**Hand-over after the visit to the stock farmers' co-operative**

They want a portable livestock beam scale: a barred cage that one animal walks through, weighed on a mechanical beam with sliding weights. Members lend it from farm to farm for pigs, sheep and calves, mostly in yards without electricity. They would take 150 a year.

What they need:

- Capacity 400 kg, read to 0.5 kg. Half a kilogram must move the pointer at least 5 mm.
- The same reading, within 0.5 kg, wherever a 400 kg animal stands.
- No lasting set with a 600 kg animal aboard, even while it steps. One bar must take a 1 kN push.
- A way in at least 400 mm wide, and no more than 600 mm between the sides, so that a sheep can't turn round. At least 1,300 mm inside length, with a gate at each end.
- Floor no higher than 250 mm above the ground; pigs refuse a bigger step.
- Scales read standing, between 1.1 and 1.6 m above the ground.
- It must go through a 750 mm doorway and stand in a 1,800 mm pickup bed.
- No more than 180 kg, as four people lift it onto the pickup. One person moves it about the yard with at most 250 N in each hand.
- Gates open with one gloved hand, at most 50 N.

It lives outdoors, in muck, and is hosed down after use. It travels over rough yards between weighings, and must still weigh on arrival without a fitter.

Our side: we are a small scale works with a welding shop and a machine shop. At this number we can't pay for press dies or casting patterns, and we have one fitter who can adjust scales.

---

**What the animal does to the scale**

A standing animal is an easy load. A stepping one can put 60% of its weight on one forefoot: 0.6 × 400 × 9.81 = 2,350 N. In a corner, add a quarter of the other feet's load (390 N) and of a cage of about 90 kg (220 N). I design each corner's suspension for 3,000 N, and for 1.5 times that with a 600 kg animal.

The corner target is the strict one. Half a kilogram in 400 is 0.125%, so the four 65 mm load arms must agree within 0.08 mm.

**Why the cage can't hang straight from the beam**

A hand-sized poise weighs about 2.3 kg and can travel some 350 mm. To balance 400 kg directly, the beam's load arm would be about 2 mm, less than the knives themselves need. Levers must reduce the load first.

Levers under the floor would sit in muck and hose water. I put them overhead, between the cage and the frame's top, where the knives stay cleaner and can be greased.

Two levers do the work. Each is a 38 × 4 mm torque tube across the frame, with a short cheek at the back and a long arm at the front. Each load knife is 65 mm inboard of its fulcrum. The short lever's tip hangs from the long lever at mid-frame, 570 mm from both fulcrums, so all four corners have the same ratio. The long lever runs on to 863 mm: 863 / 65 = 13.3. With 490 kg hanging, the link to the beam pulls 490 × 9.81 / 13.3 = 361 N.

**Knives that survive the yard**

Ball bearings would add friction and need seals. Knife edges in hardened rings need neither. Knives and rings are 16MnCr5 with a hard case on a tough core. The lever knives are 12 mm square, driven into broached seats that fix their angle. A stirrup pulls 10 mm out from the lever's face: 3,000 × 10 / 204 mm³ = 147 MPa in the knife.

Each stirrup hangs 6 mm clear of its lever. A cross pin through the knife's end keeps it on when the scale bounces, and another pin shuts each frame hook. Two M16 studs stand in sockets under the floor with 4 mm of play; they stop the cage swinging but carry no weight.

On the road and across a rough yard the knives should carry nothing. Each scale comes with four hardwood wedges that have a 24 mm flat. Pushed in from the ends onto the lower cross rails, where the sills hang 20 mm above them, they lift the cage 4 mm. Its open hooks would slip out of the stirrups once it rose 10 mm, so two 25 mm ratchet straps hold it down, each looped over a top rail of the cage and under the frame's lower rail.

**Reading half a kilogram by eye**

One bar for 400 kg would need 800 marks in about 400 mm, which nobody can read. I split the scale. The main poise drops into notches 50 mm apart, one for each 50 kg, up to 350 kg. The fine poise covers the last 50 kg over 350 mm, with marks 3.5 mm apart.

The link pulls 30 mm behind the beam's fulcrum, so a kilogram in the cage is worth 30 / 13.3 = 2.26 kg·mm. A 2.26 kg brass poise therefore moves 1 mm a kilogram, and a 0.323 kg one moves 7 mm. A hardened 60° tooth, seated by the poise's own weight, places the main poise; a sprung ball holds the fine one. A threaded counterweight sets the coarse zero and two knurled nuts the fine zero.

The beam's mass, about 7.9 kg, hangs about 6.9 mm below its edge. One kilogram turns it by 2.26 / (7.9 × 6.9), or 2.4°. For travel, a knob raises a finger that traps the beam under a stop pin, with 0.8 mm of play.

**Fitting the doorway and the pickup**

The frame is 660 mm wide, of 40 mm square tube. Wheels outside it would add about 70 mm a side for hub and nut, making 800 mm. They go inboard of the lower rails instead, under the cage, on 20 mm stub axles. Their 150 mm diameter still leaves 20 mm under the cage.

Fixed handles would make the scale about 2,050 mm long. These fold down beside the legs, and when swung out level a solid head bears on a stop. The wheels stand 435 mm from the middle and the hands about 1,200 mm on the other side, so with the mass taken at the middle the lift is 159 × 9.81 × 435 / 1,635 = 415 N, or about 210 N a hand.

The wheels can't carry their end for weighing. A 600 kg animal's forefoot 650 mm from the middle would tip the scale over them while the other feet are still outside, as 360 × 215 kg·mm exceeds 159 × 435. A step over one wheel would also peak near 3,500 N, above its 250 kg rating. So an M16 screw with a 50 mm pad stands in a tapped plate under each end post, 580 mm out, where 360 × 70 is far below 159 × 580. For weighing, a 24 mm spanner, which comes with the scale, turns both down until the tyres hang clear of the ground. They may go down 20 mm, as the thread then still fills its plate and the floor's end rises 20 × 1,275 / 1,160 = 22 mm; in a deeper dip a board goes under the pad, and another before the gate to keep the step within 250 mm. For a move they screw up by as much as 68 mm.

The cage itself can still tip about its hooks, 505 mm out: that forefoot's 360 × 145 exceeds 90 × 505, so the far hooks would lift and could slip out. Stops on the frame must let it rise more than the wedges' 4 mm but less than 10 mm.

**A cage that takes hooves and shoulders**

The cage is 45 × 45 × 3 mm angle with a 3 mm S355 floor, embossed for grip and drained. Six 40 × 40 × 4 mm angles carry it. One alone under a hoof sees 2,350 × 534 / 4 = 314 N·m, about 200 MPa; the floor welded to it shares that. I estimate that one hoof of a stepping 600 kg animal in mid bay would bring a 2.5 mm sheet to its yield; 3 mm lowers the stress to (2.5 / 3)² = 69%, for 3 kg more.

Side bars are 30 × 15 × 1.5 mm tube. Above the side sheet 468 mm is free, so a 1 kN push gives about 200 MPa even with loose ends, against 355.

Each gate has a gravity latch that rides up a ramp and drops into a notch. A shield keeps snouts off it. All of this sits on the cage, so no load bypasses the levers.

**Making 150 a year without dies**

- Frame and cage: sawn stock sections, MIG-welded in jigs. Ends are square or mitred, those of the floor's angles are coped to pass under the sills' flanges, and most closed tubes get vents.
- Brackets, stirrups, lever arms and stands: laser-cut plate, reamed or broached where a knife or ring sits. Lever seats are broached after welding, in one jig, so that weld distortion doesn't reach the edges.
- Floor: drains, notches and tread made on a turret punch.
- Cage hooks and link rod: bent 42CrMo4 rod, then hardened and tempered.
- Beam bars: bright bar, with notches and marks milled from one datum.
- Poises: turned brass, with a plugged cavity to trim the main one.

Wheels, hinges, knobs, spring pins and fasteners are bought.

**Order of assembly**

1. Weld and paint the frame, cage, levers and stands; fit wheels, screw feet, handles and latches.
2. Slide the cage in from one end.
3. Drive the knives into the levers on the bench, add stirrups and pin them.
4. Lift the levers onto the frame hooks and pin these shut. With the cage lowered, pass its hooks through the stirrups, then raise and bolt it.
5. Fit the sway studs, coupling and link rod.
6. Build the beam on the bench, hook it to the rod and close its stand round the knife. The rear cheek unscrews for this.
7. Bolt down both stands, set zero, test the corners and grease the bearings.

**Check against the brief**

- Capacity and division: met, 7 × 50 + 50 = 400 kg by 0.5 kg.
- Pointer movement: about 11 mm for 0.5 kg (1.2° at 537 mm); to be tested.
- Equal corners: equal by geometry; to be tested on every scale. There are no adjustable knife seats, so the fitter hones knife flanks, by no more than about 0.3 mm of the 1 mm case.
- 600 kg without set: missed narrowly while the animal steps. I estimate that one hoof in a corner passes yield at the skin of the frame hook's notches and beside a bar in the top rail; thicker frame hooks and top rails must be worked out. One in mid bay brings the floor sheet to 69% of its yield. A floor angle alone would see 1.5 × 200 = 300 MPa against 235; the sheet's share must be worked out. Spread over the floor, 600 kg should leave no set. To be tested.
- 1 kN on a bar: met, about 200 MPa.
- Way in: met, 450 mm between the posts. Width inside: met, 534 mm at most, between the side sheets.
- Inside length: met, 1,458 mm between the latch screws.
- Floor height: met, 221 mm over the tread, and 243 mm at one end with the screw feet 20 mm down.
- Reading height: met, both scales between 1.3 and 1.45 m.
- Doorway: met, 680 mm over the handle pins. Pickup bed: met, 1,584 mm over the latch knobs, handles folded.
- Mass: met by calculation, 159 kg, and under 2 kg more with wedges, straps and spanner aboard. Lift: met, about 210 N a hand. That leaves √(250² − 210²) = 136 N a hand for the push, to be tested on a rough yard.
- Gate force: met with the gate free, as the latch weighs under 5 N. Missed when an animal leans: an estimated 40 to 80 N for a 300 N lean. The latch needs rollers against both the catch and the gate's stile, which pinch it, and a test under that lean.
- Arriving fit to weigh: to be tested. Pins keep the stirrups on, and the wedges and straps keep the cage off its knives; if a member leaves them out, the knives take every jolt. Each degree of slope along the frame moves the zero by 1 / 2.4 = 0.4 kg, so a member must zero the empty cage on arrival.
- Muck and hosing: not shown. The floor drains and the knives are greased, but a paint that stands muck must be chosen and tried.

Other weak spots: the way in is only about 730 mm high, so tall calves won't fit. Cage top, levers and beam can rise 150 mm, to the 1.6 m limit, and give 880 mm, with 200 × 618 / 468 = 264 MPa in a pushed bar, still under 355; the co-operative must say if that will do. The handle stops' corners may yield very slightly under a lift, so they need a stronger steel. The screw feet guard against tipping, and the wheels against a step above their rating, only if they are turned down before an animal walks in; a plate at each gate must say so. The beam has no damper, so a restless animal takes patience; if a trial can't read one to 0.5 kg, a damper must be added.

The model that follows doesn't have the thicker frame hooks and top rails, the latch rollers, the cage's stops, the stronger handle stops, the gate plates or the extra height. All hold up its release, the height until the co-operative answers, and mass and lift will then need new sums. The wedges, straps and spanner aren't drawn either.

design.py (build123d, millimetres) builds the pieces and their assembly, and ends with product, the parts list, where each made piece names the folder of its shop programs. Part 1 of 3:

FILE: design.py
"""Portable livestock beam scale, 400 kg by 0.5 kg: a cage hung from two pipe levers, and a double weighbeam."""
from math import acos, asin, atan2, cos, degrees, hypot, radians, sin, sqrt, tan

from build123d import *


PITCH = {4: 0.7, 5: 0.8, 6: 1, 8: 1.25, 10: 1.5, 12: 1.75, 16: 2}
CORE = {4: 3.3, 5: 4.2, 6: 5, 8: 6.8, 10: 8.5, 12: 10.2}
CLEAR = {4: 4.5, 5: 5.5, 6: 6.6, 8: 9, 10: 10.5, 12: 13}
PRESS = {8: 0.03, 12: 0.04, 18: 0.05, 25: 0.07}  # added to a ground knife or ring of this size for its seat
RUN = 0.1  # taken off a running shaft
PLATE, PIN_D = 6, 3

# Frame
FRAME_L, FRAME_TOP = 1200, 1210
FRAME_W = 660
TUBE, TUBE_WALL, TUBE_R, CAP_T = 40, 2, 3, 3
VENT, VENT_FROM_END, DRAIN = 5, 80, 12
POST_X, POST_Y, LOW_RAIL_Z, WHEEL_POST_Z = (FRAME_L - TUBE) / 2, (FRAME_W - TUBE) / 2, 130, 95
LEG_L, WHEEL_POST_L = FRAME_TOP - CAP_T, FRAME_TOP - WHEEL_POST_Z
FOOT_SCREW_D, FOOT_SCREW_L, FOOT_HEAD, FOOT_PAD_D, FOOT_PAD_T, FOOT_PLATE_T = 16, 100, 10, 50, 5, 12  # screw feet carry the wheels' end for weighing
FOOT_UP = WHEEL_POST_Z - FOOT_PLATE_T - FOOT_HEAD - FOOT_PAD_T  # until the screw's head meets its plate
FRAME_RAIL_L, CROSS_RAIL_L = FRAME_L - 2 * TUBE, FRAME_W - 2 * TUBE
CHECK_X = (-300, 140)
STUD_D, STUD_WASHER_T, SLEEVE_L = 16, 6, 48  # each sway check shifts 4 in its sleeve, and is clamped once the cage hangs plumb
BEARER_W, BEARER_H, BEARER_WALL, BEARER_L = 60, 20, 3, FRAME_W - 2 * CAP_T
THIN_WALL = 1.5  # the cross rails and the two middle bearers carry little
BEARER_X = (-(FRAME_L - BEARER_W) / 2, -250, 0, (FRAME_L - BEARER_W) / 2)
SHELF_T, SHELF_W = 3, 150
SHELF_Y, SHELF_TOP = (SHELF_W - FRAME_W) / 2, FRAME_TOP + BEARER_H + SHELF_T

# Wheels and handles
WHEEL_D, WHEEL_W, RIM_D, HUB_L, WHEEL_X, TYRE_RIBS = 150, 40, 110, 50, 435, (58, 63)
AXLE_D, AXLE_L, AXLE_THREAD = 20, 91, 20  # takes a wheel of bore 20 and an M12 lock nut
HANDLE_X, HANDLE_Z, HANDLE_PLAY = -637, 865, 0.5
HANDLE_D, HANDLE_WALL, HANDLE_L, HANDLE_TAIL, HANDLE_HEAD, HANDLE_W, HANDLE_NECK = 22, 3, 650, 31, 85, 30, 12
HANDLE_T = 20
HANDLE_Y = (FRAME_W - HANDLE_T) / 2 - HANDLE_PLAY
HANDLE_PIN_D, HANDLE_HOLE, HANDLE_THREAD = 14, 14.5, 16
HANDLE_PIN_L = PLATE + HANDLE_T + 2 * HANDLE_PLAY
HANDLE_STOP_L, HANDLE_STOP_W = 18, 20
HANDLE_BACK = degrees(asin((-HANDLE_X - FRAME_L / 2 - HANDLE_D / 2) / (HANDLE_L - HANDLE_TAIL)))  # where it meets the leg

# Cage and gates
CAGE_L, CAGE_BOTTOM, CAGE_TOP = 1400, 170, 995
CAGE_W = 540
ANGLE, ANGLE_T = 45, 3
FLOOR_Z, FLOOR_T = CAGE_BOTTOM + ANGLE, 3
GATE_H, GATE_GAP = CAGE_TOP - FLOOR_Z, 4
GATE_X = CAGE_L / 2 + GATE_GAP + ANGLE
CAGE_POST_L, FLOOR_BEARER_L = GATE_H - ANGLE, CAGE_W - 2 * ANGLE_T
FLOOR_BEARERS, FLOOR_BEARER_PITCH, FLOOR_ANGLE, FLOOR_ANGLE_T = 6, 220, 40, 4
HOOF = 2350  # newtons on one forefoot of a 400 kg animal that takes a step
COPE_L, SNIPE = ANGLE - ANGLE_T + 1, 6  # a bearer's end passes under the sill's flange; a snipe clears an angle's root
POST_GAP = 2  # between the floor and each cage post
FLOOR_L, FLOOR_W, FLOOR_NOTCH_X = CAGE_L - 2 * (ANGLE_T + POST_GAP), CAGE_W - 2 * ANGLE_T, CAGE_L / 2 - ANGLE - POST_GAP
RIB_L, RIB_W, RIB_H, RIB_PITCH = 40, 6, 3, FLOOR_BEARER_PITCH / 2
RIBS, DRAINS = ((45, 12, 4), (-45, 11, 5)), (FLOOR_BEARERS - 1, 2)  # slant, columns and rows of the tread; two drains in each bay
DRAIN_PITCH = FLOOR_BEARER_PITCH, 3 * RIB_PITCH
BAR_W, BAR_L, BAR_PITCH, SIDE_BARS = 30, 762, 121, 10
BAR_T, BAR_WALL, BAR_DRAIN_AT = 15, 1.5, 10  # tube, for an animal that pushes one bar with 1 kN
SHEET_T, SHEET_H = 1.5, 267
SOCKET_D, SOCKET_WALL, SOCKET_L = 30, 3, 40  # 4 of play round the check stud
FLOOR_HEEL = CHECK_X[1] - (SOCKET_D + FLOOR_BEARER_PITCH) / 2  # sets a bearer's web against each check socket
DOUBLER_L, DOUBLER_W, DOUBLER_T = 200, 30, 8
HINGE_Z, HINGE_D, HINGE_HALF = (300, 870), 16, 60
HINGE_X, HINGE_Y = (CAGE_L + GATE_GAP) / 2, (CAGE_W + HINGE_D) / 2 + 1
GATE_SWING = (201.6, 165)  # until one meets the cage's post, the other a handle bracket
LATCH_Z, LATCH_H, LATCH_T, LATCH_L, LATCH_LIFT = 890, 36, 6, 244, 6
SHIELD_T, SHIELD_H, LATCH_SPACER = 2, 200, 5
LATCH_X, LATCH_Y, LATCH_UP = GATE_X - ANGLE_T + SHIELD_T + LATCH_SPACER, -40, LATCH_Z - FLOOR_Z - GATE_H / 2
CATCH_REACH, CATCH_TOOTH, CATCH_RAMP = 88, 9, 24
KEEPER_AT, LATCH_KNOB_AT = 190, 212  # from the latch's pivot
PAD, PAD_T = 40, 3
KNOB_D, KNOB_THREAD = 32, 14

# Levers: the reduction is (PIVOT_X - LINK_X) / LOAD_ARM = 13.3 at every corner
PIVOT_X, LOAD_ARM, LONG_Z, SHORT_Z = BEARER_X[-1], 65, 1130, 1110
HOOK_X, HOOK_Y, OVERHANG = PIVOT_X - LOAD_ARM, CAGE_W / 2 - 25, 16  # a stirrup hangs 6 clear of its lever
LEVER_Y = HOOK_Y - OVERHANG
LEVER_T, ARM_H, ARM_RISE, HUB_H, HUB_END = 12, 34, 18, 54, 30
PIPE_D, PIPE_WALL, PIPE_L = 38, 4, 2 * LEVER_Y - LEVER_T
BIG_KNIFE, SMALL_KNIFE = 12, 8  # square
FLANK = 3 / 8  # each flank of a blade lies this share of the size from the knife's axis
BIG_EDGE, SMALL_EDGE = BIG_KNIFE * FLANK * sqrt(2), SMALL_KNIFE * FLANK * sqrt(2)
LEVER_KNIFE_L, LINK_KNIFE_L, BEAM_KNIFE_L, KNIFE_ROOT, KNIFE_POINT = 37, 36, 55, 0.5, 15
SADDLE, SHOULDER = (OVERHANG - 6, OVERHANG + 6), 9.5  # from the lever's middle: a big knife's two shoulders, and a small one's
KNIFE_PIN_AT, KNIFE_PIN_L = 26, 26  # a cross pin keeps a stirrup that jumps on its knife
BIG_RING, BIG_BORE, SMALL_RING, SMALL_BORE, RING_W = 25, 17.5, 18, 12, 8
KNIFE_CASE, BEARING_CASE = 1, 0.6  # depth of the hard case on the tough core of knives and of their bearings
CROWN = 0.1  # a ring's bore opens so much at each end, and rocks on the edge when the cage sways
STIRRUP_W, STIRRUP_EYE, SHORT_DROP = 48, 7, 43
LONG_DROP = SHORT_DROP + LONG_Z - SHORT_Z
HOOK_D, HOOK_R, HOOK_L, HOOK_THREAD, HOOK_NECK, HOOK_WRAP, HOOK_TAIL = 12, 15, 82, 40, 45, 175, 14  # two nuts lock it, and level the cage
HOOK_SLANT = HOOK_R * (2 * cos(radians(HOOK_NECK)) - 1) / sin(radians(HOOK_NECK))  # brings the crown over the shank
HOOK_SHANK = HOOK_L - 2 * HOOK_R * sin(radians(HOOK_NECK)) - HOOK_SLANT * cos(radians(HOOK_NECK))
HOOK_TIP, HOOK_BACK = 8, 30  # a frame hook's back is wide, for the pin's hole runs through it
HOOK_PIN_D, HOOK_PIN_L, HOOK_PIN_RISE = 4, 40, 14  # shuts a frame hook over its stirrup
HOOK_Z = LONG_Z - BIG_BORE / 2 - LONG_DROP - sqrt((HOOK_R - HOOK_D / 2) ** 2 - (RING_W / 2) ** 2)
SEAT_Z = LONG_Z + BIG_BORE / 2 + SHORT_DROP - STIRRUP_EYE + sqrt(STIRRUP_EYE**2 - (RING_W / 2) ** 2)
LINK_T, LINK_GAP = 4, 22
BORE_SHIFT = SMALL_BORE / 2 - SMALL_EDGE
COUPLING_SPAN, SPACER_RISE, SPACER_D, SPACER_WALL = LONG_Z + ARM_RISE - SHORT_Z - 2 * BORE_SHIFT, 27, 10, 1.5
LOOP_W, LOOP_LEG, LOOP_TOP, LOOP_END = 40, 9, 17, 40
BEAM_LOOP, TIP_LOOP = 45, 17  # from the bearing's centre to the joggle, which lies clear below the beam head and its screws, and above the lever's tip
LOOP_T, JOGGLE, JOGGLE_R, LOOP_BRIDGE, RIVET_D = 3, 35, 6, 6, 3  # the window begins on the joggle's slope
ROD_D, ROD_R, ROD_TAIL = 6, 9, 12

# Weighbeam, measured from its fulcrum edge. It stands locked, TILT above level.
FULCRUM_X, FULCRUM_Z, BEAM_ARM, TILT = -263, 1345, 30, 2  # the beam's mass hangs 7 under the edge: 1 kg turns it 2.4 degrees
LINK_X, LINK_Z = FULCRUM_X - BEAM_ARM * cos(radians(TILT)), FULCRUM_Z - BEAM_ARM * sin(radians(TILT))
ROD_SEAT = LOOP_END - LOOP_LEG + sqrt((ROD_R - ROD_D / 2) ** 2 - LOOP_T**2)  # from a loop's joggle to the centre of the hook in it
ROD_TOP = LINK_Z - SMALL_BORE / 2 - BEAM_LOOP - ROD_SEAT
ROD_SPAN = ROD_TOP - (LONG_Z + ARM_RISE + BORE_SHIFT + TIP_LOOP + ROD_SEAT)
HEAD_T, HEAD_BACK, HEAD_TOP, UPRIGHT = 12, -88, 17, (-12, 21)
MAIN_T, MAIN_H, MAIN_DROP, MAIN_START, MAIN_END, MAIN_ZERO = 10, 25, 22, -17, 577, 39
FINE_BAR, FINE_RISE, FINE_START, TIE_X, FINE_ZERO = 12, 65, -35, 500, UPRIGHT[1]
JAW_GAP = 0.8  # the jaw ends short of the main poise, so that the first notch alone places it
JAW_Z, JAW_END = -47, MAIN_ZERO - JAW_GAP
MAIN_SCREWS, FINE_SCREWS = (-8, 12), (-4, 13)
NOTCHES, NOTCH_PITCH, NOTCH_DEPTH, NOTCH_ANGLE = 8, 50, 2.5, 60  # 50 kg a notch
TICKS, TICK_PITCH, TICK_W, TICK_DEPTH = 101, 3.5, 1, 0.2  # 0.5 kg a tick
MAIN_TICK, FINE_TICKS = 14, (8, 3, 5, 3, 5, 3, 5, 3, 5, 3)
MAIN_POISE_D, MAIN_POISE_L, SLIDE_PLAY = 66, 85.6, 0.2  # 2.26 kg with its tooth, screw and plug
TOOTH_W, TOOTH_T, TOOTH_TOP, TOOTH_LAND, TOOTH_POCKET = 14, 4, 30, 0.6, (4, 5)  # the pocket's lower end and corner radius
NOTCH_SLOPE = tan(radians(NOTCH_ANGLE / 2))
TOOTH_TIP, TOOTH_SCREW = MAIN_H / 2 - NOTCH_DEPTH + TOOTH_LAND / 2 / NOTCH_SLOPE, 23
SLOT_W, SLOT_H = MAIN_T + SLIDE_PLAY, MAIN_H + SLIDE_PLAY + NOTCH_DEPTH  # deep enough to lift the tooth out
POISE_LIFT = degrees(asin(NOTCH_DEPTH / MAIN_POISE_L))
TRIM_DROP, TRIM_DEPTH, TRIM_PLUG = 24.5, 50, 10  # a light poise takes up to 20 g of lead here, a heavy one is faced off
FINE_POISE = ((10.5, 0), (10.5, 7), (17.5, 16), (17.5, 55.8))  # radius and length; 323 g
FINE_POISE_L, FINE_BALL_AT = FINE_POISE[-1][1], 35
FINE_BALL, FINE_PLUG = 4, 5
FINE_BALL_Z = -(FINE_BAR + FINE_BALL) / 2
FRICTION_SPRING = 3.8, 0.4, 3.2  # outside, wire and fitted length
TAIL_Z, TAIL_END, WEIGHT_D, WEIGHT_L, WEIGHT_X = -16, -237, 90, 73, -106.5
RECESS_D, RECESS_L = 72, 30  # leaves the mass that balances the empty cage
ZERO_D, ZERO_L, ZERO_X = 20, 15, -76  # two nuts with a wave washer between them on an M8 rod
WAVE_GAP = 0.55  # room for a pressed wave washer
TIE_T, TIE_W, TIE_FOOT, TIE_BEND, TIE_SCREW = 2, 14, 16, (-8, 7), 9
POINTER_D, POINTER_TIP, POINTER_L, POINTER_FOOT, POINTER_RISE = 12, 1.2, 35, 7, 37

# Stands and beam lock
BASE_T, BASE_W, BOLT_Y, STAND_BOLT_X, TIP_BOLT_X = 8, 70, 20, -210, 260
BASE_TOP = SHELF_TOP + BASE_T
COLUMN_W, CHEEK_GAP, COVER_W, COVER_T, COVER_Z = 42, 40, 52, 2, (-39, 20)
COVER_SCREWS = ((-18, -13), (18, -13))
BLOCK_T, BLOCK_H, BLOCK_SCREWS = 20, 46, (12, 36)  # bright bar between the cheeks, which sets the beam's end float
BLOCK_X = (COLUMN_W - BLOCK_T) / 2
TIP_X, TIP_T, TIP_W, TIP_FLANGE, TIP_H, TAB_W = 320, 3, 36, 27, 134, 20
INDEX_H = FULCRUM_Z + POINTER_RISE - BASE_TOP
CAM_R, CAM_T, CAM_HEEL, CAM_NOSE, CAM_REACH, STOP_D = 7.5, 10, 12, 7, 36, 6
CAM_OVER, CAM_GAP, STOP_GAP = 2, 0.15, 0.65  # the nose's way past centre, and the locked beam's play below and above
CAM_SIDE = CAM_OVER + CAM_NOSE  # from the shaft to the stand's web, which only the nose and the heel touch
LOCK_X, LOCK_D, LOCK_L = TIP_X - TIP_T - CAM_SIDE, 8, 52
LOCK_SPRING, LOCK_WASHER_T = (12.5, 1.6, 11.5), 1.6  # draws the hub against the stand with 80 N, so that the knob stays where it is put
LOCK_GROOVE = 6, TIP_W + LOCK_SPRING[2] + LOCK_WASHER_T, 0.75  # for a DIN 6799 clip 6
LOCK_HUB_D, LOCK_HUB_L, LOCK_STUD_AT, KNOB_ANGLE = 20, 40, 32, 20
LOCK_STUD_L = 32  # the knob is screwed down until the floor of its thread seats on the stud's end


def under_beam(x, drop, tilt):
    """Height at x of the line that lies drop below the fulcrum edge, with the beam tilted."""
    return FULCRUM_Z + (x - FULCRUM_X) * tan(radians(tilt)) - drop / cos(radians(tilt))


def tilt_over(x, z, drop):
    """The beam's tilt at which that line passes through x, z."""
    return degrees(atan2(z - FULCRUM_Z, x - FULCRUM_X) + asin(drop / hypot(x - FULCRUM_X, z - FULCRUM_Z)))


STOP_DROP, NOSE_DROP = MAIN_DROP - (MAIN_H + STOP_D) / 2, MAIN_DROP + MAIN_H / 2 + CAM_NOSE
STOP_Z = under_beam(LOCK_X, STOP_DROP - STOP_GAP, TILT)
LOCK_Z = under_beam(LOCK_X + CAM_OVER, NOSE_DROP + CAM_GAP, TILT) - CAM_REACH
BEAM_UP, BEAM_DOWN = TILT - tilt_over(LOCK_X, STOP_Z, STOP_DROP), TILT - tilt_over(LOCK_X - CAM_REACH, LOCK_Z + CAM_OVER, NOSE_DROP)

# Seats in plates (x, y, size) and tapped holes (mouth, way in, size, thread depth)
X, Y, Z = Vector(1, 0, 0), Vector(0, 1, 0), Vector(0, 0, 1)
HUB_SEATS = [(0, BIG_EDGE, BIG_KNIFE), (-LOAD_ARM, -BIG_EDGE, BIG_KNIFE)]
LONG_SEATS = HUB_SEATS + [(-PIVOT_X, ARM_RISE, SMALL_KNIFE), (LINK_X - PIVOT_X, ARM_RISE, SMALL_KNIFE)]
SHORT_SEATS = HUB_SEATS + [(-PIVOT_X, 0, SMALL_KNIFE)]
HEAD_SEATS = [(0, SMALL_EDGE, SMALL_KNIFE), (-BEAM_ARM, -SMALL_EDGE, SMALL_KNIFE)]
CHEEK_SEATS = [(0, SMALL_BORE / 2, SMALL_RING)]
HEAD_TAPS = [((HEAD_BACK, TAIL_Z, 0), X, 8, 18), *[((x, FINE_RISE - FINE_BAR / 2, 0), -Y, 4, 15) for x in FINE_SCREWS]]
MAIN_TAPS = [((x, 0, -MAIN_H / 2), Z, 5, 14) for x in MAIN_SCREWS]
FINE_TAPS = [((FINE_START, 0, 0), X, 8, 14), ((TIE_X, 0, 0), -X, 4, 10)]
TRIM_TAP = (0, -TRIM_DROP, 0), Z, 10, TRIM_PLUG + 3
TOOTH_TAP = (0, TOOTH_SCREW, TOOTH_T), Z, 5, 10
BLOCK_TAPS = [((z, CHEEK_GAP / 2, 0), -Y, 6, 14) for z in BLOCK_SCREWS]
LOCK_TAP = (LOCK_HUB_D / 2, 0, LOCK_STUD_AT), -X, 8, 11
POINTER_TAP = (0, 0, 0), Z, 4, 9
LOCK_PIN_WAY = X.rotate(Axis.Z, -KNOB_ANGLE)
LOCK_PIN_MOUTH = -LOCK_D / 2 * LOCK_PIN_WAY - TIP_W / 2 * Z

FRONT, RIGHT, LEFT, DOWN, ROUND = Rot(90, 0, 0), Rot(0, 90, 0), Rot(0, -90, 0), Rot(180, 0, 0), Rot(0, 0, 180)
REAR, ACROSS = ROUND * FRONT, Rot(0, 0, -90) * FRONT
ON_Z = (Align.CENTER, Align.CENTER, Align.MIN)


# ---- Features that several pieces share
def bore(mouth, way, d, depth):
    add(Solid.make_cylinder(d / 2, depth, Plane(mouth, z_dir=way)), mode=Mode.SUBTRACT)


def tapped(mouth, way, size, depth):
    bore(mouth, way, size, depth)
    bore(mouth, way, CORE[size], depth + 3 * PITCH[size])


def holes(places):
    for x, y, d in places:
        with Locations((x, y)):
            Circle(d / 2, mode=Mode.SUBTRACT)


def outline(*points, r=0):
    with BuildSketch() as sketch:
        Polygon(*points, align=None)
        if r:
            fillet(sketch.vertices(), r)
    return sketch.sketch


def oblong(x0, x1, y0, y1, r=0):
    return outline((x0, y0), (x1, y0), (x1, y1), (x0, y1), r=r)


def shield(width, top, knee, eye, r, corner):
    """Square at the top, tapering from the knee to a round end of radius r about y = eye."""
    a = atan2(knee - eye, width / 2) - acos(r / hypot(width / 2, knee - eye))
    side = [(r * cos(a), eye + r * sin(a)), (width / 2, knee), (width / 2, top)]
    points = side + [(-x, y) for x, y in reversed(side)]
    with BuildSketch() as sketch:
        with BuildLine():
            FilletPolyline(*points, radius=corner)
            ThreePointArc(points[-1], (0, eye - r), points[0])
        make_face()
    return sketch.sketch


def plate(shape, thickness, places=(), window=None, seats=()):
    """A flat piece, centred on z = 0. A knife's seat is a square that stands on its corner."""
    with BuildPart() as part:
        with BuildSketch():
            add(shape)
            holes(places)
            if window:
                add(window, mode=Mode.SUBTRACT)
            for x, y, size in seats:
                with Locations((x, y)):
                    Rectangle(size, size, rotation=45, mode=Mode.SUBTRACT)
        extrude(amount=thickness / 2, both=True)
    return part.part


def turned(*profile):
    """A round piece from its half section (radius, z)."""
    with BuildPart() as part:
        with BuildSketch(Plane.XZ):
            add(outline(*profile))
        revolve(axis=Axis.Z)
    return part.part


def sleeve(d, inside, length, align=Align.CENTER):
    with BuildPart() as part:
        Cylinder(d / 2, length, align=align)
        Hole(inside / 2)
    return part.part


def flat_bar(length, width, thickness, hole=0):
    with BuildPart() as part:
        Box(length, width, thickness)
        if hole:
            Hole(hole / 2)
    return part.part


def tube(length, w=TUBE, h=TUBE, wall=TUBE_WALL, hole=0, vent=VENT_FROM_END):
    with BuildPart() as part:
        with BuildSketch(Plane.YZ):
            RectangleRounded(w, h, TUBE_R)
            offset(amount=-wall, mode=Mode.SUBTRACT)
        extrude(amount=length / 2, both=True)
        if hole:
            Hole(hole / 2)
        elif vent:
            bore((vent - length / 2, 0, -h / 2), Z, VENT, h / 2)
    return part.part

def angle(length, mitred=True, hook_holes=(), leg=ANGLE, wall=ANGLE_T):
    with BuildPart() as part:
        with BuildSketch(Plane.YZ):
            add(outline((0, 0), (leg, 0), (leg, wall), (wall, wall), (wall, leg), (0, leg)))
        extrude(amount=length / 2, both=True)
        if mitred:
            for s in (-1, 1):
                split(bisect_by=Plane((s * length / 2, 0, 0), z_dir=(-s, -1, 0)))
        for x in hook_holes:
            bore((x, CAGE_W / 2 - HOOK_Y, 0), Z, CLEAR[HOOK_D], ANGLE_T)
    return part.part


# ---- Frame
def make_leg():
    return tube(LEG_L)


def make_wheel_post():
    return tube(WHEEL_POST_L)


def make_frame_rail():
    return tube(FRAME_RAIL_L)


def make_cross_rail():
    return tube(CROSS_RAIL_L, wall=THIN_WALL)


def make_check_rail():
    return tube(CROSS_RAIL_L, wall=THIN_WALL, hole=SOCKET_D)


def make_check_sleeve():
    return sleeve(SOCKET_D, SOCKET_D - 2 * SOCKET_WALL, SLEEVE_L)


def make_top_bearer():
    return tube(BEARER_L, BEARER_W, BEARER_H, BEARER_WALL)


def make_middle_bearer():
    return tube(BEARER_L, BEARER_W, BEARER_H, THIN_WALL)


def make_bearer_cap():
    return plate(RectangleRounded(BEARER_W, BEARER_H, TUBE_R), CAP_T)


def make_foot():  # its hole drains the leg
    return plate(RectangleRounded(TUBE, TUBE, TUBE_R), CAP_T, [(0, 0, DRAIN)])


def make_foot_plate():  # tapped for the screw foot; the small hole drains the wheel post
    return plate(RectangleRounded(TUBE, TUBE, TUBE_R), FOOT_PLATE_T, [(0, 0, FOOT_SCREW_D), (12, 12, VENT)])


def make_foot_pad():  # welded to the screw's head before both are coated
    return plate(Circle(FOOT_PAD_D / 2), FOOT_PAD_T)


def make_shelf():
    y = -LEVER_Y - SHELF_Y
    bolts = [(x, y + s * BOLT_Y, CLEAR[8]) for x in (STAND_BOLT_X, TIP_BOLT_X) for s in (-1, 1)]
    return plate(RectangleRounded(FRAME_L, SHELF_W, TUBE_R), SHELF_T, bolts, oblong(LINK_X - 8, LINK_X + 8, y - 16, y + 32, 6))

def make_frame_hook():
    top, half, back = FRAME_TOP - SEAT_Z, RING_W / 2 + 2, HOOK_BACK
    with BuildPart() as part:
        add(plate(outline((-14, -12), (back, -12), (back, top), (-back, top), (-back, top - 6), (half, top - 6), (half, 0), (-half, 0),
                          (-half, HOOK_TIP), (-14, HOOK_TIP), r=1.5), RING_W))
        bore((back, HOOK_PIN_RISE, 0), -X, HOOK_PIN_D, back)
    return part.part


def make_wheel_bracket():
    top = LOW_RAIL_Z - (TUBE + WHEEL_D) / 2
    with BuildSketch() as sketch:
        add(oblong(-40, 40, AXLE_D / 2, top, 2))
        Circle(AXLE_D / 2 + PLATE)
    return plate(sketch.sketch, PLATE, [(0, 0, AXLE_D + 0.3)])


def make_stub_axle():
    r, end = AXLE_D / 2, AXLE_L + AXLE_THREAD
    return turned((0, 0), (r, 0), (r, AXLE_L), (6, AXLE_L), (6, end - 1.5), (4.5, end), (0, end))


def make_handle_bracket():
    return plate(oblong(-30, 70, -23, 23, 3), PLATE, [(0, 0, HANDLE_HOLE)])


def make_handle_pin():
    r, end = HANDLE_PIN_D / 2, HANDLE_PIN_L + HANDLE_THREAD
    return turned((0, -4), (r, -4), (r + 2, -2), (r + 2, 0), (r, 0), (r, HANDLE_PIN_L), (5, HANDLE_PIN_L), (5, end - 1), (4, end), (0, end))


def make_handle_stop():
    return flat_bar(HANDLE_STOP_L, HANDLE_STOP_W, PLATE)


def make_handle_head():
    end = HANDLE_HEAD - HANDLE_TAIL
    side = [(-HANDLE_TAIL, HANDLE_W / 2), (end - HANDLE_NECK, HANDLE_W / 2), (end, HANDLE_D / 2 + 1)]
    with BuildSketch() as sketch:
        add(outline(*[(x, -y) for x, y in side], *reversed(side)))
        fillet([v for v in sketch.vertices() if v.X < end - 1], 5)
    return plate(sketch.sketch, HANDLE_T, [(0, 0, HANDLE_HOLE)])


def make_handle():
    return sleeve(HANDLE_D, HANDLE_D - 2 * HANDLE_WALL, HANDLE_L - HANDLE_HEAD, ON_Z)


# ---- Cage and gates
def make_sill_rail():
    return angle(CAGE_L)


def make_top_rail():
    return angle(CAGE_L, hook_holes=(-HOOK_X, HOOK_X))


def make_end_rail():
    return angle(CAGE_W)


def make_gate_stile():
    return angle(GATE_H)


def make_cage_post():
    return angle(CAGE_POST_L, mitred=False)


def make_floor_bearer():
    """Its flange is coped at both ends, and its web runs on to the sills' webs."""
    end, t = FLOOR_BEARER_L / 2, FLOOR_ANGLE_T
    with BuildPart() as part:
        add(angle(FLOOR_BEARER_L, mitred=False, leg=FLOOR_ANGLE, wall=t))
        with BuildSketch(Plane.XZ):
            add(outline((end - COPE_L, 0), (end, 0), (end, t + SNIPE), (end - SNIPE, t), (end - COPE_L, t)))
            mirror(about=Plane.YZ)
        extrude(amount=-FLOOR_ANGLE, mode=Mode.SUBTRACT)
    return part.part


def make_cage_bar():
    return tube(BAR_L, BAR_W, BAR_T, BAR_WALL, vent=BAR_DRAIN_AT)


def make_gate_bar():
    return tube(BAR_L, BAR_W, BAR_T, BAR_WALL, vent=0)


def make_latch_shield():  # carries the latch, and keeps snouts off it
    top = GATE_H / 2 - ANGLE
    return plate(oblong(top - SHIELD_H, top, ANGLE - CAGE_W / 2, BAR_W / 4), SHIELD_T, [(LATCH_UP, LATCH_Y, CLEAR[10])])


def make_side_sheet():
    return plate(Rectangle(CAGE_L - 2 * ANGLE, SHEET_H), SHEET_T)


def make_gate_sheet():
    return plate(Rectangle(CAGE_W - 2 * ANGLE, SHEET_H - ANGLE), SHEET_T)


def make_floor():
    """Sheet with drains and an embossed tread; notched round the posts, it runs out to the side sheets and is seal-welded to them."""
    x, y = FLOOR_L / 2, FLOOR_W / 2 - POST_GAP
    with BuildPart() as rib:
        with BuildSketch():
            SlotOverall(RIB_L + 2 * RIB_H, RIB_W + 2 * RIB_H)
        extrude(amount=RIB_H, taper=45)
    with BuildPart() as part:
        with BuildSketch():
            add(outline((0, 0), (x, 0), (x, y - SNIPE), (x - SNIPE, y), (FLOOR_NOTCH_X, y), (FLOOR_NOTCH_X, FLOOR_W / 2), (0, FLOOR_W / 2)))
            mirror(about=Plane.YZ)
            mirror(about=Plane.XZ)
        extrude(amount=FLOOR_T)
        with GridLocations(*DRAIN_PITCH, *DRAINS):
            Hole(DRAIN / 2)
        for z, mode in ((FLOOR_T, Mode.ADD), (0, Mode.SUBTRACT)):
            for slant, columns, rows in RIBS:
                with GridLocations(RIB_PITCH, RIB_PITCH, columns, rows):
                    add(Pos(0, 0, z) * Rot(0, 0, slant) * rib.part, mode=mode)
    return part.part


def make_check_socket():
    return sleeve(SOCKET_D, SOCKET_D - 2 * SOCKET_WALL, SOCKET_L)


def make_doubler():
    return flat_bar(DOUBLER_L, DOUBLER_W, DOUBLER_T, CLEAR[HOOK_D])


def make_cage_hook():
    with BuildPart() as part:
        with BuildLine(Plane.XZ):
            Line((0, -HOOK_L), (0, HOOK_SHANK - HOOK_L))
            neck = CenterArc((HOOK_R, HOOK_SHANK - HOOK_L), HOOK_R, 180, -HOOK_NECK)
            crown = CenterArc((0, 0), HOOK_R, -HOOK_NECK, HOOK_WRAP)
            Line(neck @ 1, crown @ 0)
            Line(crown @ 1, crown @ 1 + (crown % 1) * HOOK_TAIL)
        with BuildSketch(Plane.XY.offset(-HOOK_L)):
            Circle(HOOK_D / 2)
        sweep()
    return part.part


def make_catch():
    near, far = LATCH_X - CAGE_L / 2 - 2, LATCH_X - CAGE_L / 2 + LATCH_T + 2
    crest = CATCH_REACH - (CATCH_TOOTH + 2) / tan(radians(CATCH_RAMP))
    return plate(outline((-ANGLE, -32), (CATCH_REACH, -32), (CATCH_REACH, -2), (crest, CATCH_TOOTH), (far, CATCH_TOOTH), (far, -1), (near, -1),
                         (near, 7), (-ANGLE, 7), r=1), PLATE)


def make_catch_pad():
    return flat_bar(PAD, PAD, PAD_T)


def make_latch():
    return plate(oblong(-LATCH_H / 2, LATCH_L, -LATCH_H / 2, LATCH_H / 2, 4), LATCH_T, [(0, 0, CLEAR[10]), (LATCH_KNOB_AT, 0, 8)])


def make_keeper():
    low, gap = -LATCH_H / 2, LATCH_X - GATE_X + LATCH_T + 1
    high = LATCH_H / 2 / cos(radians(LATCH_LIFT)) + (KEEPER_AT + PLATE / 2) * tan(radians(LATCH_LIFT))
    with BuildSketch() as sketch:
        add(oblong(0, gap + PLATE, low - PLATE, high + PLATE))
        fillet(sketch.vertices().group_by(Axis.X)[-1], PLATE)
    return plate(sketch.sketch, PLATE, window=oblong(0, gap, low, high))


# ---- Levers, knives and links
def hub():
    return oblong(-LOAD_ARM - HUB_END, HUB_END, -HUB_H / 2, HUB_H / 2, 4)


def lever(seats, overhang):
    x, y, _ = seats[-1]
    with BuildSketch() as sketch:
        add(hub())
        add(oblong(x - overhang, -LOAD_ARM, y - ARM_H / 2, y + ARM_H / 2, 4))
        fillet([v for v in sketch.vertices() if abs(v.X + LOAD_ARM + HUB_END) < 0.01 and abs(abs(v.Y - y) - ARM_H / 2) < 0.01], 5)
    return plate(sketch.sketch, LEVER_T, seats=seats)


def make_long_lever():
    return lever(LONG_SEATS, 25)


def make_short_lever():
    return lever(SHORT_SEATS, 20)


def make_lever_cheek():
    return plate(hub(), LEVER_T, [(-LOAD_ARM / 2, 0, LEVER_T)], seats=HUB_SEATS)  # the hole vents the tube


def make_torque_tube():
    return sleeve(PIPE_D, PIPE_D - 2 * PIPE_WALL, PIPE_L)


def blades(length):
    """Where the two blades of a small knife begin and end."""
    return [(-length / 2 - 1, -SHOULDER), (SHOULDER, length / 2 + 1)]


def knife(size, start, end, spans, point=0, pin=0):
    """Square bar, which its seat keeps from turning. Along each span two flanks are set back and meet in the edge; a bearing that
    drifts sideways touches only the shoulder's corner beside that edge. Honing a flank trims the lever's ratio."""
    flank, slope = FLANK * size, tan(radians(point))
    with BuildPart() as part:
        with Locations((0, 0, start)):
            Box(size + PRESS[size], size + PRESS[size], end - start, align=ON_Z)
        for side in (Plane.XZ, Plane.YZ):
            with BuildSketch(side):
                add([oblong(flank, size, *span, KNIFE_ROOT) for span in spans])
            extrude(amount=size, both=True, mode=Mode.SUBTRACT)
        if point:
            for z, s in ((start, 1), (end, -1)):
                split(bisect_by=Plane((flank, flank, z), z_dir=(slope, slope, s)))
        if pin:
            bore((size, 0, pin), -X, PIN_D, 2 * size)
    return part.part


def make_lever_knife():
    return knife(BIG_KNIFE, -LEVER_T / 2, LEVER_KNIFE_L - LEVER_T / 2, [SADDLE], pin=KNIFE_PIN_AT)


def make_link_knife():
    return knife(SMALL_KNIFE, -LINK_KNIFE_L / 2, LINK_KNIFE_L / 2, blades(LINK_KNIFE_L))


def make_beam_knife():  # its edge ends in two points, which run against the covers
    return knife(SMALL_KNIFE, -BEAM_KNIFE_L / 2, BEAM_KNIFE_L / 2, blades(BEAM_KNIFE_L), KNIFE_POINT)


def ring(d, inside):
    r, mouth, half = (d + PRESS[d]) / 2, inside / 2 + CROWN, RING_W / 2
    with BuildPart() as part:
        with BuildSketch(Plane.XZ):
            with BuildLine():
                Polyline((mouth, -half), (r, -half), (r, half - 0.5), (r - 0.5, half), (mouth, half))
                ThreePointArc((mouth, half), (inside / 2, 0), (mouth, -half))
            make_face()
        revolve(axis=Axis.Z)
    return part.part


def make_lever_bearing():
    return ring(BIG_RING, BIG_BORE)


def make_beam_bearing():
    return ring(SMALL_RING, SMALL_BORE)


def stirrup(drop):
    eye = STIRRUP_EYE - drop
    window = shield(STIRRUP_W - 20, -BIG_RING / 2 - RING_W, eye + 11, eye, STIRRUP_EYE, 2)
    return plate(shield(STIRRUP_W, 28, eye + 14, eye, STIRRUP_EYE + 9, 4), RING_W, [(0, 0, BIG_RING)], window)


def make_long_stirrup():
    return stirrup(LONG_DROP)


def make_short_stirrup():
    return stirrup(SHORT_DROP)


def loop_face(joggle, window):
    eye = LOOP_W / 2 - joggle - LOOP_END
    with BuildSketch() as sketch:
        for r, top, corner, mode in ((LOOP_W / 2, LOOP_TOP, 6, Mode.ADD), (LOOP_W / 2 - LOOP_LEG, -window, 3, Mode.SUBTRACT)):
            with BuildLine():
                FilletPolyline((r, eye), (r, top), (-r, top), (-r, eye), radius=corner)
                CenterArc((0, eye), r, 180, 180)
            make_face(mode=mode)
        holes([(0, 0, SMALL_BORE), *[(x, y, RIVET_D + 0.1) for x, y in loop_rivets(joggle)]])
    return sketch.sketch


def loop_rivets(joggle):
    reach = (LOOP_W - LOOP_LEG) / 2 * cos(radians(45))
    return [(s * reach, LOOP_W / 2 - joggle - LOOP_END - reach) for s in (-1, 1)]


def loop(joggle):
    """Half a shackle: past the lever it is joggled in to meet the other half, and riveted to it."""
    out, run, half = (LINK_GAP + LOOP_T) / 2, LINK_GAP / 2 / tan(radians(JOGGLE)), LOOP_W / 2 - LOOP_LEG
    with BuildPart() as part:
        with BuildSketch(Plane.YZ):
            with BuildLine():
                FilletPolyline((LOOP_TOP, out), (-joggle, out), (-joggle - run, LOOP_T / 2), (-joggle - LOOP_END, LOOP_T / 2), radius=JOGGLE_R + LOOP_T / 2)
            trace(line_width=LOOP_T)
        extrude(amount=LOOP_W, both=True)
        extrude(loop_face(joggle, joggle + run / 2), amount=LINK_GAP, both=True, mode=Mode.INTERSECT)
        with BuildSketch(Pos(0, -joggle, out) * Rot(JOGGLE, 0, 0)):
            add(oblong(-half, half, -run - 2, -LOOP_BRIDGE, 3))
        extrude(amount=LOOP_T, both=True, mode=Mode.SUBTRACT)
    return part.part


def make_beam_link():
    return loop(BEAM_LOOP)


def make_tip_link():
    return loop(TIP_LOOP)


def make_link_rod():
    """A hook at each end, free to swivel in its loop; it unhooks when the lever's tip is lifted."""
    with BuildPart() as part:
        with BuildLine(Plane.XZ):
            Line((-ROD_R, -ROD_TAIL), (-ROD_R, 0))
            CenterArc((0, 0), ROD_R, 180, -180)
            Line((ROD_R, 0), (ROD_R, -ROD_SPAN))
            CenterArc((0, -ROD_SPAN), ROD_R, 0, -180)
            Line((-ROD_R, -ROD_SPAN), (-ROD_R, ROD_TAIL - ROD_SPAN))
        with BuildSketch(Plane.XY.offset(-ROD_TAIL)):
            with Locations((-ROD_R, 0)):
                Circle(ROD_D / 2)
        sweep()
    return part.part


def make_coupling_plate():
    places = [(0, 0, SMALL_BORE), (0, -COUPLING_SPAN, SMALL_BORE), (0, SPACER_RISE, CLEAR[6])]
    return plate(oblong(-25, 25, -COUPLING_SPAN - 21, SPACER_RISE + 9, 2), LINK_T, places)


def make_coupling_spacer():
    return sleeve(SPACER_D, SPACER_D - 2 * SPACER_WALL, LINK_GAP)


# ---- Weighbeam
def make_beam_head():
    seat, roof, top = -MAIN_DROP - MAIN_H / 2, -MAIN_DROP + MAIN_H / 2 + 0.5, FINE_RISE - FINE_BAR / 2
    (back, front), throat = UPRIGHT, MAIN_START - 1
    shape = outline((HEAD_BACK, JAW_Z), (JAW_END, JAW_Z), (JAW_END, seat), (throat, seat), (throat, roof), (front, roof),
                    (front, top), (back, top), (back, HEAD_TOP), (-62, HEAD_TOP), (HEAD_BACK, -7))
    with BuildPart() as part:
        add(plate(shape, HEAD_T, seats=HEAD_SEATS))
        for hole in HEAD_TAPS:
            tapped(*hole)
        for x in MAIN_SCREWS:
            bore((x, JAW_Z, 0), Y, CLEAR[5], seat - JAW_Z)
    return part.part


def ticks(face, top, marks):
    """Engraves marks (x, length) down from the top edge of a bar's front face."""
    with BuildSketch(Plane.XZ.offset(face)) as sketch:
        for x, length in marks:
            with Locations((x, top)):
                SlotCenterToCenter(2 * length, TICK_W, rotation=90)
    return extrude(sketch.sketch, amount=-TICK_DEPTH, mode=Mode.SUBTRACT)

def make_main_bar():
    with BuildPart() as part:
        with Locations(((MAIN_START + MAIN_END) / 2, 0, 0)):
            Box(MAIN_END - MAIN_START, MAIN_T, MAIN_H)
        with BuildSketch(Plane.XZ):
            with Locations([(MAIN_ZERO + TOOTH_T / 2 + k * NOTCH_PITCH, MAIN_H / 2) for k in range(NOTCHES)]):
                Polygon((0, -NOTCH_DEPTH), (NOTCH_DEPTH * NOTCH_SLOPE, 0), (-NOTCH_DEPTH * NOTCH_SLOPE, 0), align=None)
        extrude(amount=MAIN_T, both=True, mode=Mode.SUBTRACT)
        ticks(MAIN_T / 2, MAIN_H / 2, [(MAIN_ZERO + k * NOTCH_PITCH, MAIN_TICK) for k in range(NOTCHES)])
        for hole in MAIN_TAPS:
            tapped(*hole)
        bore((TIE_X - TIE_SCREW, -MAIN_T / 2, 0), Y, 5, MAIN_T)
    return part.part


def make_fine_bar():
    with BuildPart() as part:
        with Locations(((FINE_START + TIE_X) / 2, 0, 0)):
            Box(TIE_X - FINE_START, FINE_BAR, FINE_BAR)
        ticks(FINE_BAR / 2, FINE_BAR / 2, [(FINE_ZERO + k * TICK_PITCH, FINE_TICKS[k % 10]) for k in range(TICKS)])
        for hole in FINE_TAPS:
            tapped(*hole)
        with Locations([(x, 0) for x in FINE_SCREWS]):
            Hole(CLEAR[4] / 2)
    return part.part


def make_tie():
    (low, high), y = TIE_BEND, TIE_T - MAIN_T / 2
    with BuildPart() as part:
        with BuildSketch(Plane.YZ):
            add(outline((y, low), (TIE_W / 2, low), (TIE_W / 2, FINE_RISE + TIE_W / 2), (-TIE_W / 2, FINE_RISE + TIE_W / 2),
                        (-TIE_W / 2, high + 3), (y + 1, high + 3), (y + 1, high), (y, high)))
            holes([(0, FINE_RISE, CLEAR[4]), (0, POINTER_RISE, CLEAR[4])])
        extrude(amount=TIE_T)
        with BuildSketch(Plane.XZ.offset(MAIN_T / 2)):
            add(oblong(-TIE_FOOT, -TIE_T, -MAIN_DROP - TIE_SCREW, high))
            holes([(-TIE_SCREW, -MAIN_DROP, CLEAR[5])])
        extrude(amount=TIE_T)
        with BuildSketch(Plane.XZ.offset(-y)):
            add(oblong(0, TIE_T, low, high))
        revolve(axis=Axis((-TIE_T, y, 0), -Z), revolution_arc=90)
    return part.part


def make_pointer():
    with BuildPart() as part:
        add(turned((0, 0), (POINTER_D / 2, 0), (POINTER_D / 2, POINTER_FOOT), (POINTER_TIP / 2, POINTER_L), (0, POINTER_L)))
        tapped(*POINTER_TAP)
    return part.part

def make_main_poise():
    r, half, (low, corner) = MAIN_POISE_D / 2, (TOOTH_W + SLIDE_PLAY) / 2, TOOTH_POCKET
    with BuildPart() as part:
        Cylinder(r, MAIN_POISE_L, align=ON_Z)
        chamfer(part.edges().filter_by(GeomType.CIRCLE), 1)
        with Locations((0, -NOTCH_DEPTH / 2)):
            Box(SLOT_W, SLOT_H, MAIN_POISE_L, align=ON_Z, mode=Mode.SUBTRACT)
        extrude(oblong(-half, half, low, 2 * r, corner), amount=TOOTH_T, mode=Mode.SUBTRACT)
        tapped(*TOOTH_TAP)
        tapped(*TRIM_TAP)
        bore(*TRIM_TAP[:2], CORE[10], TRIM_DEPTH)
    return part.part


def make_poise_tooth():  # the poise's weight seats it on both flanks of a notch
    side = [(TOOTH_TIP, TOOTH_LAND / 2), (TOOTH_TIP + (TOOTH_T - TOOTH_LAND) / 2 / NOTCH_SLOPE, TOOTH_T / 2), (TOOTH_TOP, TOOTH_T / 2)]
    with BuildPart() as part:
        with BuildSketch(Plane.YZ):
            add(outline(*[(y, -z) for y, z in side], *reversed(side)))
        extrude(amount=TOOTH_W / 2, both=True)
        with Locations((0, TOOTH_SCREW)):
            Hole(CLEAR[5] / 2)
    return part.part


def make_fine_poise():
    r, length = FINE_POISE[-1]
    with BuildPart() as part:
        add(turned((0, 0), *FINE_POISE[:-1], (r, length - 0.5), (r - 0.5, length), (0, length)))
        Box(FINE_BAR + SLIDE_PLAY, FINE_BAR + SLIDE_PLAY, length, align=ON_Z, mode=Mode.SUBTRACT)
        bore((0, -r, FINE_BALL_AT), Y, 5, FINE_PLUG + 2)
        bore((0, -r, FINE_BALL_AT), Y, CORE[5], r)
    return part.part


def spring(d, wire, length):
    return sleeve(d, d - 2 * wire, length, ON_Z)


def make_lock_spring():
    return spring(*LOCK_SPRING)


def make_friction_spring():
    return spring(*FRICTION_SPRING)


def make_counterweight():
    r, recess = WEIGHT_D / 2, RECESS_D / 2
    return turned((4, 0), (r - 1, 0), (r, 1), (r, WEIGHT_L - 1), (r - 1, WEIGHT_L), (recess, WEIGHT_L), (recess, WEIGHT_L - RECESS_L), (4, WEIGHT_L - RECESS_L))


def make_zero_nut():  # its rim has a fine knurl for the fingers
    r = ZERO_D / 2
    return turned((4, 0), (r, 0), (r, ZERO_L - 1), (r - 1, ZERO_L), (4, ZERO_L))


# ---- Stands and beam lock
def base(x0, x1):
    return plate(oblong(x0, x1, -BASE_W / 2, BASE_W / 2, 3), BASE_T, [(0, s * BOLT_Y, CLEAR[8]) for s in (-1, 1)])


def make_stand_base():
    return base(FULCRUM_X - COLUMN_W / 2 - STAND_BOLT_X, 15)


def make_tip_base():
    return base(-15, TIP_X - TIP_BOLT_X)


def cheek(screws=()):
    with BuildSketch() as sketch:
        add(oblong(-COVER_W / 2, COVER_W / 2, *COVER_Z, 2))
        add(oblong(-COLUMN_W / 2, COLUMN_W / 2, BASE_TOP - FULCRUM_Z, 0))
    return plate(sketch.sketch, RING_W, [*CHEEK_SEATS, *[(x, y, 4) for x, y in COVER_SCREWS], *screws])


def make_stand_cheek():
    return cheek()


def make_rear_cheek():  # it unscrews, and the beam lifts out
    return cheek([(-BLOCK_X, BASE_TOP - FULCRUM_Z + z, CLEAR[6]) for z in BLOCK_SCREWS])


def make_stand_block():
    with BuildPart() as part:
        Box(BLOCK_H, CHEEK_GAP, BLOCK_T, align=(Align.MIN, Align.CENTER, Align.CENTER))
        for hole in BLOCK_TAPS:
            tapped(*hole)
    return part.part


def make_cover():
    return plate(oblong(-COVER_W / 2, COVER_W / 2, *COVER_Z, 2), COVER_T, [(x, y, CLEAR[4]) for x, y in COVER_SCREWS])


def make_tip_stand():
    with BuildPart() as part:
        with BuildSketch() as section:
            add(oblong(-TIP_FLANGE, 0, -TIP_W / 2, TIP_W / 2))
            fillet(section.vertices().group_by(Axis.X)[-1], 2 * TIP_T)
            add(oblong(-2 * TIP_FLANGE, -TIP_T, TIP_T - TIP_W / 2, TIP_W / 2 - TIP_T, TIP_T), mode=Mode.SUBTRACT)
        extrude(amount=TIP_H)
        split(bisect_by=Plane((-2 * TIP_T, 0, TIP_H), z_dir=(1, 0, -1)))
        with BuildSketch(Plane.YZ):
            add(oblong(-TAB_W / 2, TAB_W / 2, TIP_H - 10, INDEX_H + 10, 3))
            holes([(0, INDEX_H, CLEAR[4])])
        extrude(amount=-TIP_T)
        for z, d in ((LOCK_Z, LOCK_D), (STOP_Z, STOP_D)):
            bore((LOCK_X - TIP_X, -TIP_W / 2, z - BASE_TOP), Y, d, TIP_W)
    return part.part


def make_lock_cam():
    with BuildPart() as part:
        with BuildSketch():
            with BuildLine():
                Polyline((CAM_OVER - CAM_NOSE, CAM_REACH), (-CAM_HEEL, CAM_R), (-CAM_HEEL, -CAM_SIDE), (0, -CAM_R))
                CenterArc((0, 0), CAM_R, -90, 90)
                Line((CAM_R, 0), (CAM_SIDE, CAM_REACH))
                CenterArc((CAM_OVER, CAM_REACH), CAM_NOSE, 0, 180)
            make_face()
            holes([(0, 0, LOCK_D)])
        extrude(amount=CAM_T / 2, both=True)
        bore((-CAM_HEEL, 0, 0), X, PIN_D, CAM_HEEL + CAM_SIDE)
    return part.part


def make_lock_shaft():
    r, hub_r, (groove, z, w) = (LOCK_D - RUN) / 2, LOCK_HUB_D / 2, LOCK_GROOVE
    with BuildPart() as part:
        add(turned((0, LOCK_HUB_L), (hub_r, LOCK_HUB_L), (hub_r, 0), (r, 0), (r, -z), (groove / 2, -z), (groove / 2, -z - w), (r, -z - w),
                   (r, 0.5 - LOCK_L), (r - 0.5, -LOCK_L), (0, -LOCK_L)))
        tapped(*LOCK_TAP)
        bore(LOCK_PIN_MOUTH, LOCK_PIN_WAY, PIN_D, LOCK_D)
    return part.part


# ---- Bought parts, to their standards' sizes
def hexagon(flats, height):
    with BuildPart() as part:
        with BuildSketch():
            RegularPolygon(flats / 2, 6, major_radius=False)
        extrude(amount=height)
    return part.part


def nut(size, flats, height):
    with BuildPart() as part:
        add(hexagon(flats, height))
        Hole(size / 2)
    return part.part


def rod(size, length):
    return Solid.make_cylinder(size / 2, length, Plane(origin=(0, 0, -length)))


def screw(size, length, head):
    with BuildPart() as part:
        add([rod(size, length), head])
    return part.part


def spring_pin(d, length):  # ISO 8752 as driven home, without its slit
    return sleeve(d, 0.6 * d, length)


def dome(d, height):
    return turned((0, 0), (d / 2, 0), (d / 2, height * 0.3), (d * 0.4, height * 0.7), (d / 4, height), (0, height))


def rivet(d, grip):
    with BuildPart() as part:
        add([rod(d, grip), dome(1.75 * d, 0.6 * d), Pos(0, 0, -grip) * DOWN * dome(1.75 * d, 0.6 * d)])
    return part.part


def make_wheel_centre():  # pressed steel, plain bore 20
    half, rim = HUB_L / 2, RIM_D / 2
    side = [(AXLE_D / 2 + 0.15, half), (16, half), (16, 8), (28, 8), (33, 2), (44, 2), (48, 12), (rim - 3, 12), (rim - 3, 18), (rim, 18)]
    return turned(*side, *[(r, -z) for r, z in reversed(side)])


def make_tyre():
    with BuildPart() as part:
        Cylinder(WHEEL_D / 2, WHEEL_W)
        fillet(part.edges().filter_by(GeomType.CIRCLE), 10)
        Hole(RIM_D / 2)
        with Locations((0, 0, -WHEEL_W / 2), (0, 0, WHEEL_W / 2)):
            for r in TYRE_RIBS:
                Torus(r, 1)
    return part.part


def make_handle_plug():  # its soft ribs are 0.6 over the bore
    with BuildPart() as part:
        add([rod(HANDLE_D - 2 * HANDLE_WALL + 0.6, 12), dome(HANDLE_D, 4)])
    return part.part


def hinge_half(side, hand):
    """Barrel and flag. The half on the cage (side -1) carries the pin, which points up (hand 1) or down (hand -1)."""
    with BuildPart() as part:
        with BuildSketch():
            Circle(HINGE_D / 2)
            add(oblong(*sorted((side * 2, side * 16)), CAGE_W / 2 - HINGE_Y, CAGE_W / 2 - HINGE_Y + 3))
        extrude(amount=side * hand * HINGE_HALF)
        if side < 0:
            add(Solid.make_cylinder(4.95, 35, Plane((0, 0, 0), z_dir=hand * Z)))
        else:
            bore((0, 0, 0), hand * Z, 10, 36)
    return part.part


def make_knob():  # DIN 319, M8
    with BuildPart() as part:
        with Locations((0, 0, 13)):
            Sphere(KNOB_D / 2)
        split(bisect_by=Plane.XY)
        bore((0, 0, 0), Z, 8, KNOB_THREAD)
    return part.part


if __name__ == "__main__":
    HALVES = (Rot(0, 0, 0), ROUND)  # the cage is the same turned end for end
    SIDES = ((-1, FRONT), (1, REAR))
    FLIP = Rot(0, 180, 0)
    SILL, ROOF = Pos(0, 0, FLOOR_Z) * FLIP, Pos(0, 0, CAGE_TOP) * FLIP
    BEARERS = [Pos(x, 0, FRAME_TOP + BEARER_H / 2) * Rot(0, 0, -90) for x in BEARER_X]
    GATES = [half * Pos(GATE_X, 0, FLOOR_Z + GATE_H / 2) * LEFT for half in HALVES]
    LATCHES = [half * Pos(LATCH_X, LATCH_Y, LATCH_Z) for half in HALVES]
    LATCH_KNOBS = [p * Pos(LATCH_T, -LATCH_KNOB_AT, 0) * RIGHT for p in LATCHES]
    LOW_HINGES, TOP_HINGES = ([half * Pos(HINGE_X, HINGE_Y, z) for half in HALVES] for z in HINGE_Z)  # their pins face each other, so no snout lifts a gate off
    AXLES = [Pos(WHEEL_X, s * FRAME_W / 2, WHEEL_D / 2) * face * FLIP for s, face in SIDES]
    WHEELS = [p * Pos(0, 0, AXLE_L - 0.5 - HUB_L / 2) for p in AXLES]
    PIVOTS = [Pos(HANDLE_X, s * HANDLE_Y, HANDLE_Z) * face for s, face in SIDES]
    HANDLE_PINS = [p * Pos(0, 0, FRAME_W / 2 + PLATE - HANDLE_Y) * DOWN for p in PIVOTS]
    HANDLES = [p * Rot(0, 0, -90) for p in PIVOTS]
    CHECKS = [Pos(x, 0, LOW_RAIL_Z - SLEEVE_L / 2 - STUD_WASHER_T) for x in CHECK_X]
    FEET = [Pos(POST_X, s * POST_Y, FOOT_PAD_T) for s, _ in SIDES]
    HOOKS = [Pos(x, s * HOOK_Y, 0) for x in (HOOK_X, -HOOK_X) for s, _ in SIDES]
    LONG, SHORT = Pos(PIVOT_X, 0, LONG_Z), Pos(-PIVOT_X, 0, SHORT_Z)
    HUNG = [p * Pos(0, s * HOOK_Y, BIG_BORE / 2) * face * ROUND for p in (LONG, SHORT) for s, face in SIDES]
    LOADED = [Pos(x, s * HOOK_Y, z - BIG_BORE / 2) * face for x, z in ((HOOK_X, LONG_Z), (-HOOK_X, SHORT_Z)) for s, face in SIDES]
    EDGE_DOWN, EDGE_UP = Rot(0, 0, -135), Rot(0, 0, 45)
    KNIVES = [p * Pos(x * way, s * LEVER_Y, z) * face * edge for p, way in ((LONG, 1), (SHORT, -1))
              for (x, z, _), edge in zip(HUB_SEATS, (EDGE_DOWN, EDGE_UP)) for s, face in SIDES]
    FULCRUM = Pos(FULCRUM_X, -LEVER_Y, FULCRUM_Z)
    BEAM = FULCRUM * Rot(0, -TILT, 0)
    ARM_Z = LONG_Z + ARM_RISE
    FRAME_HOOKS = [Pos(x, s * HOOK_Y, SEAT_Z) * ACROSS for x in (PIVOT_X, -PIVOT_X) for s, _ in SIDES]

    COUPLING = Pos(0, -LEVER_Y, ARM_Z - BORE_SHIFT) * FRONT
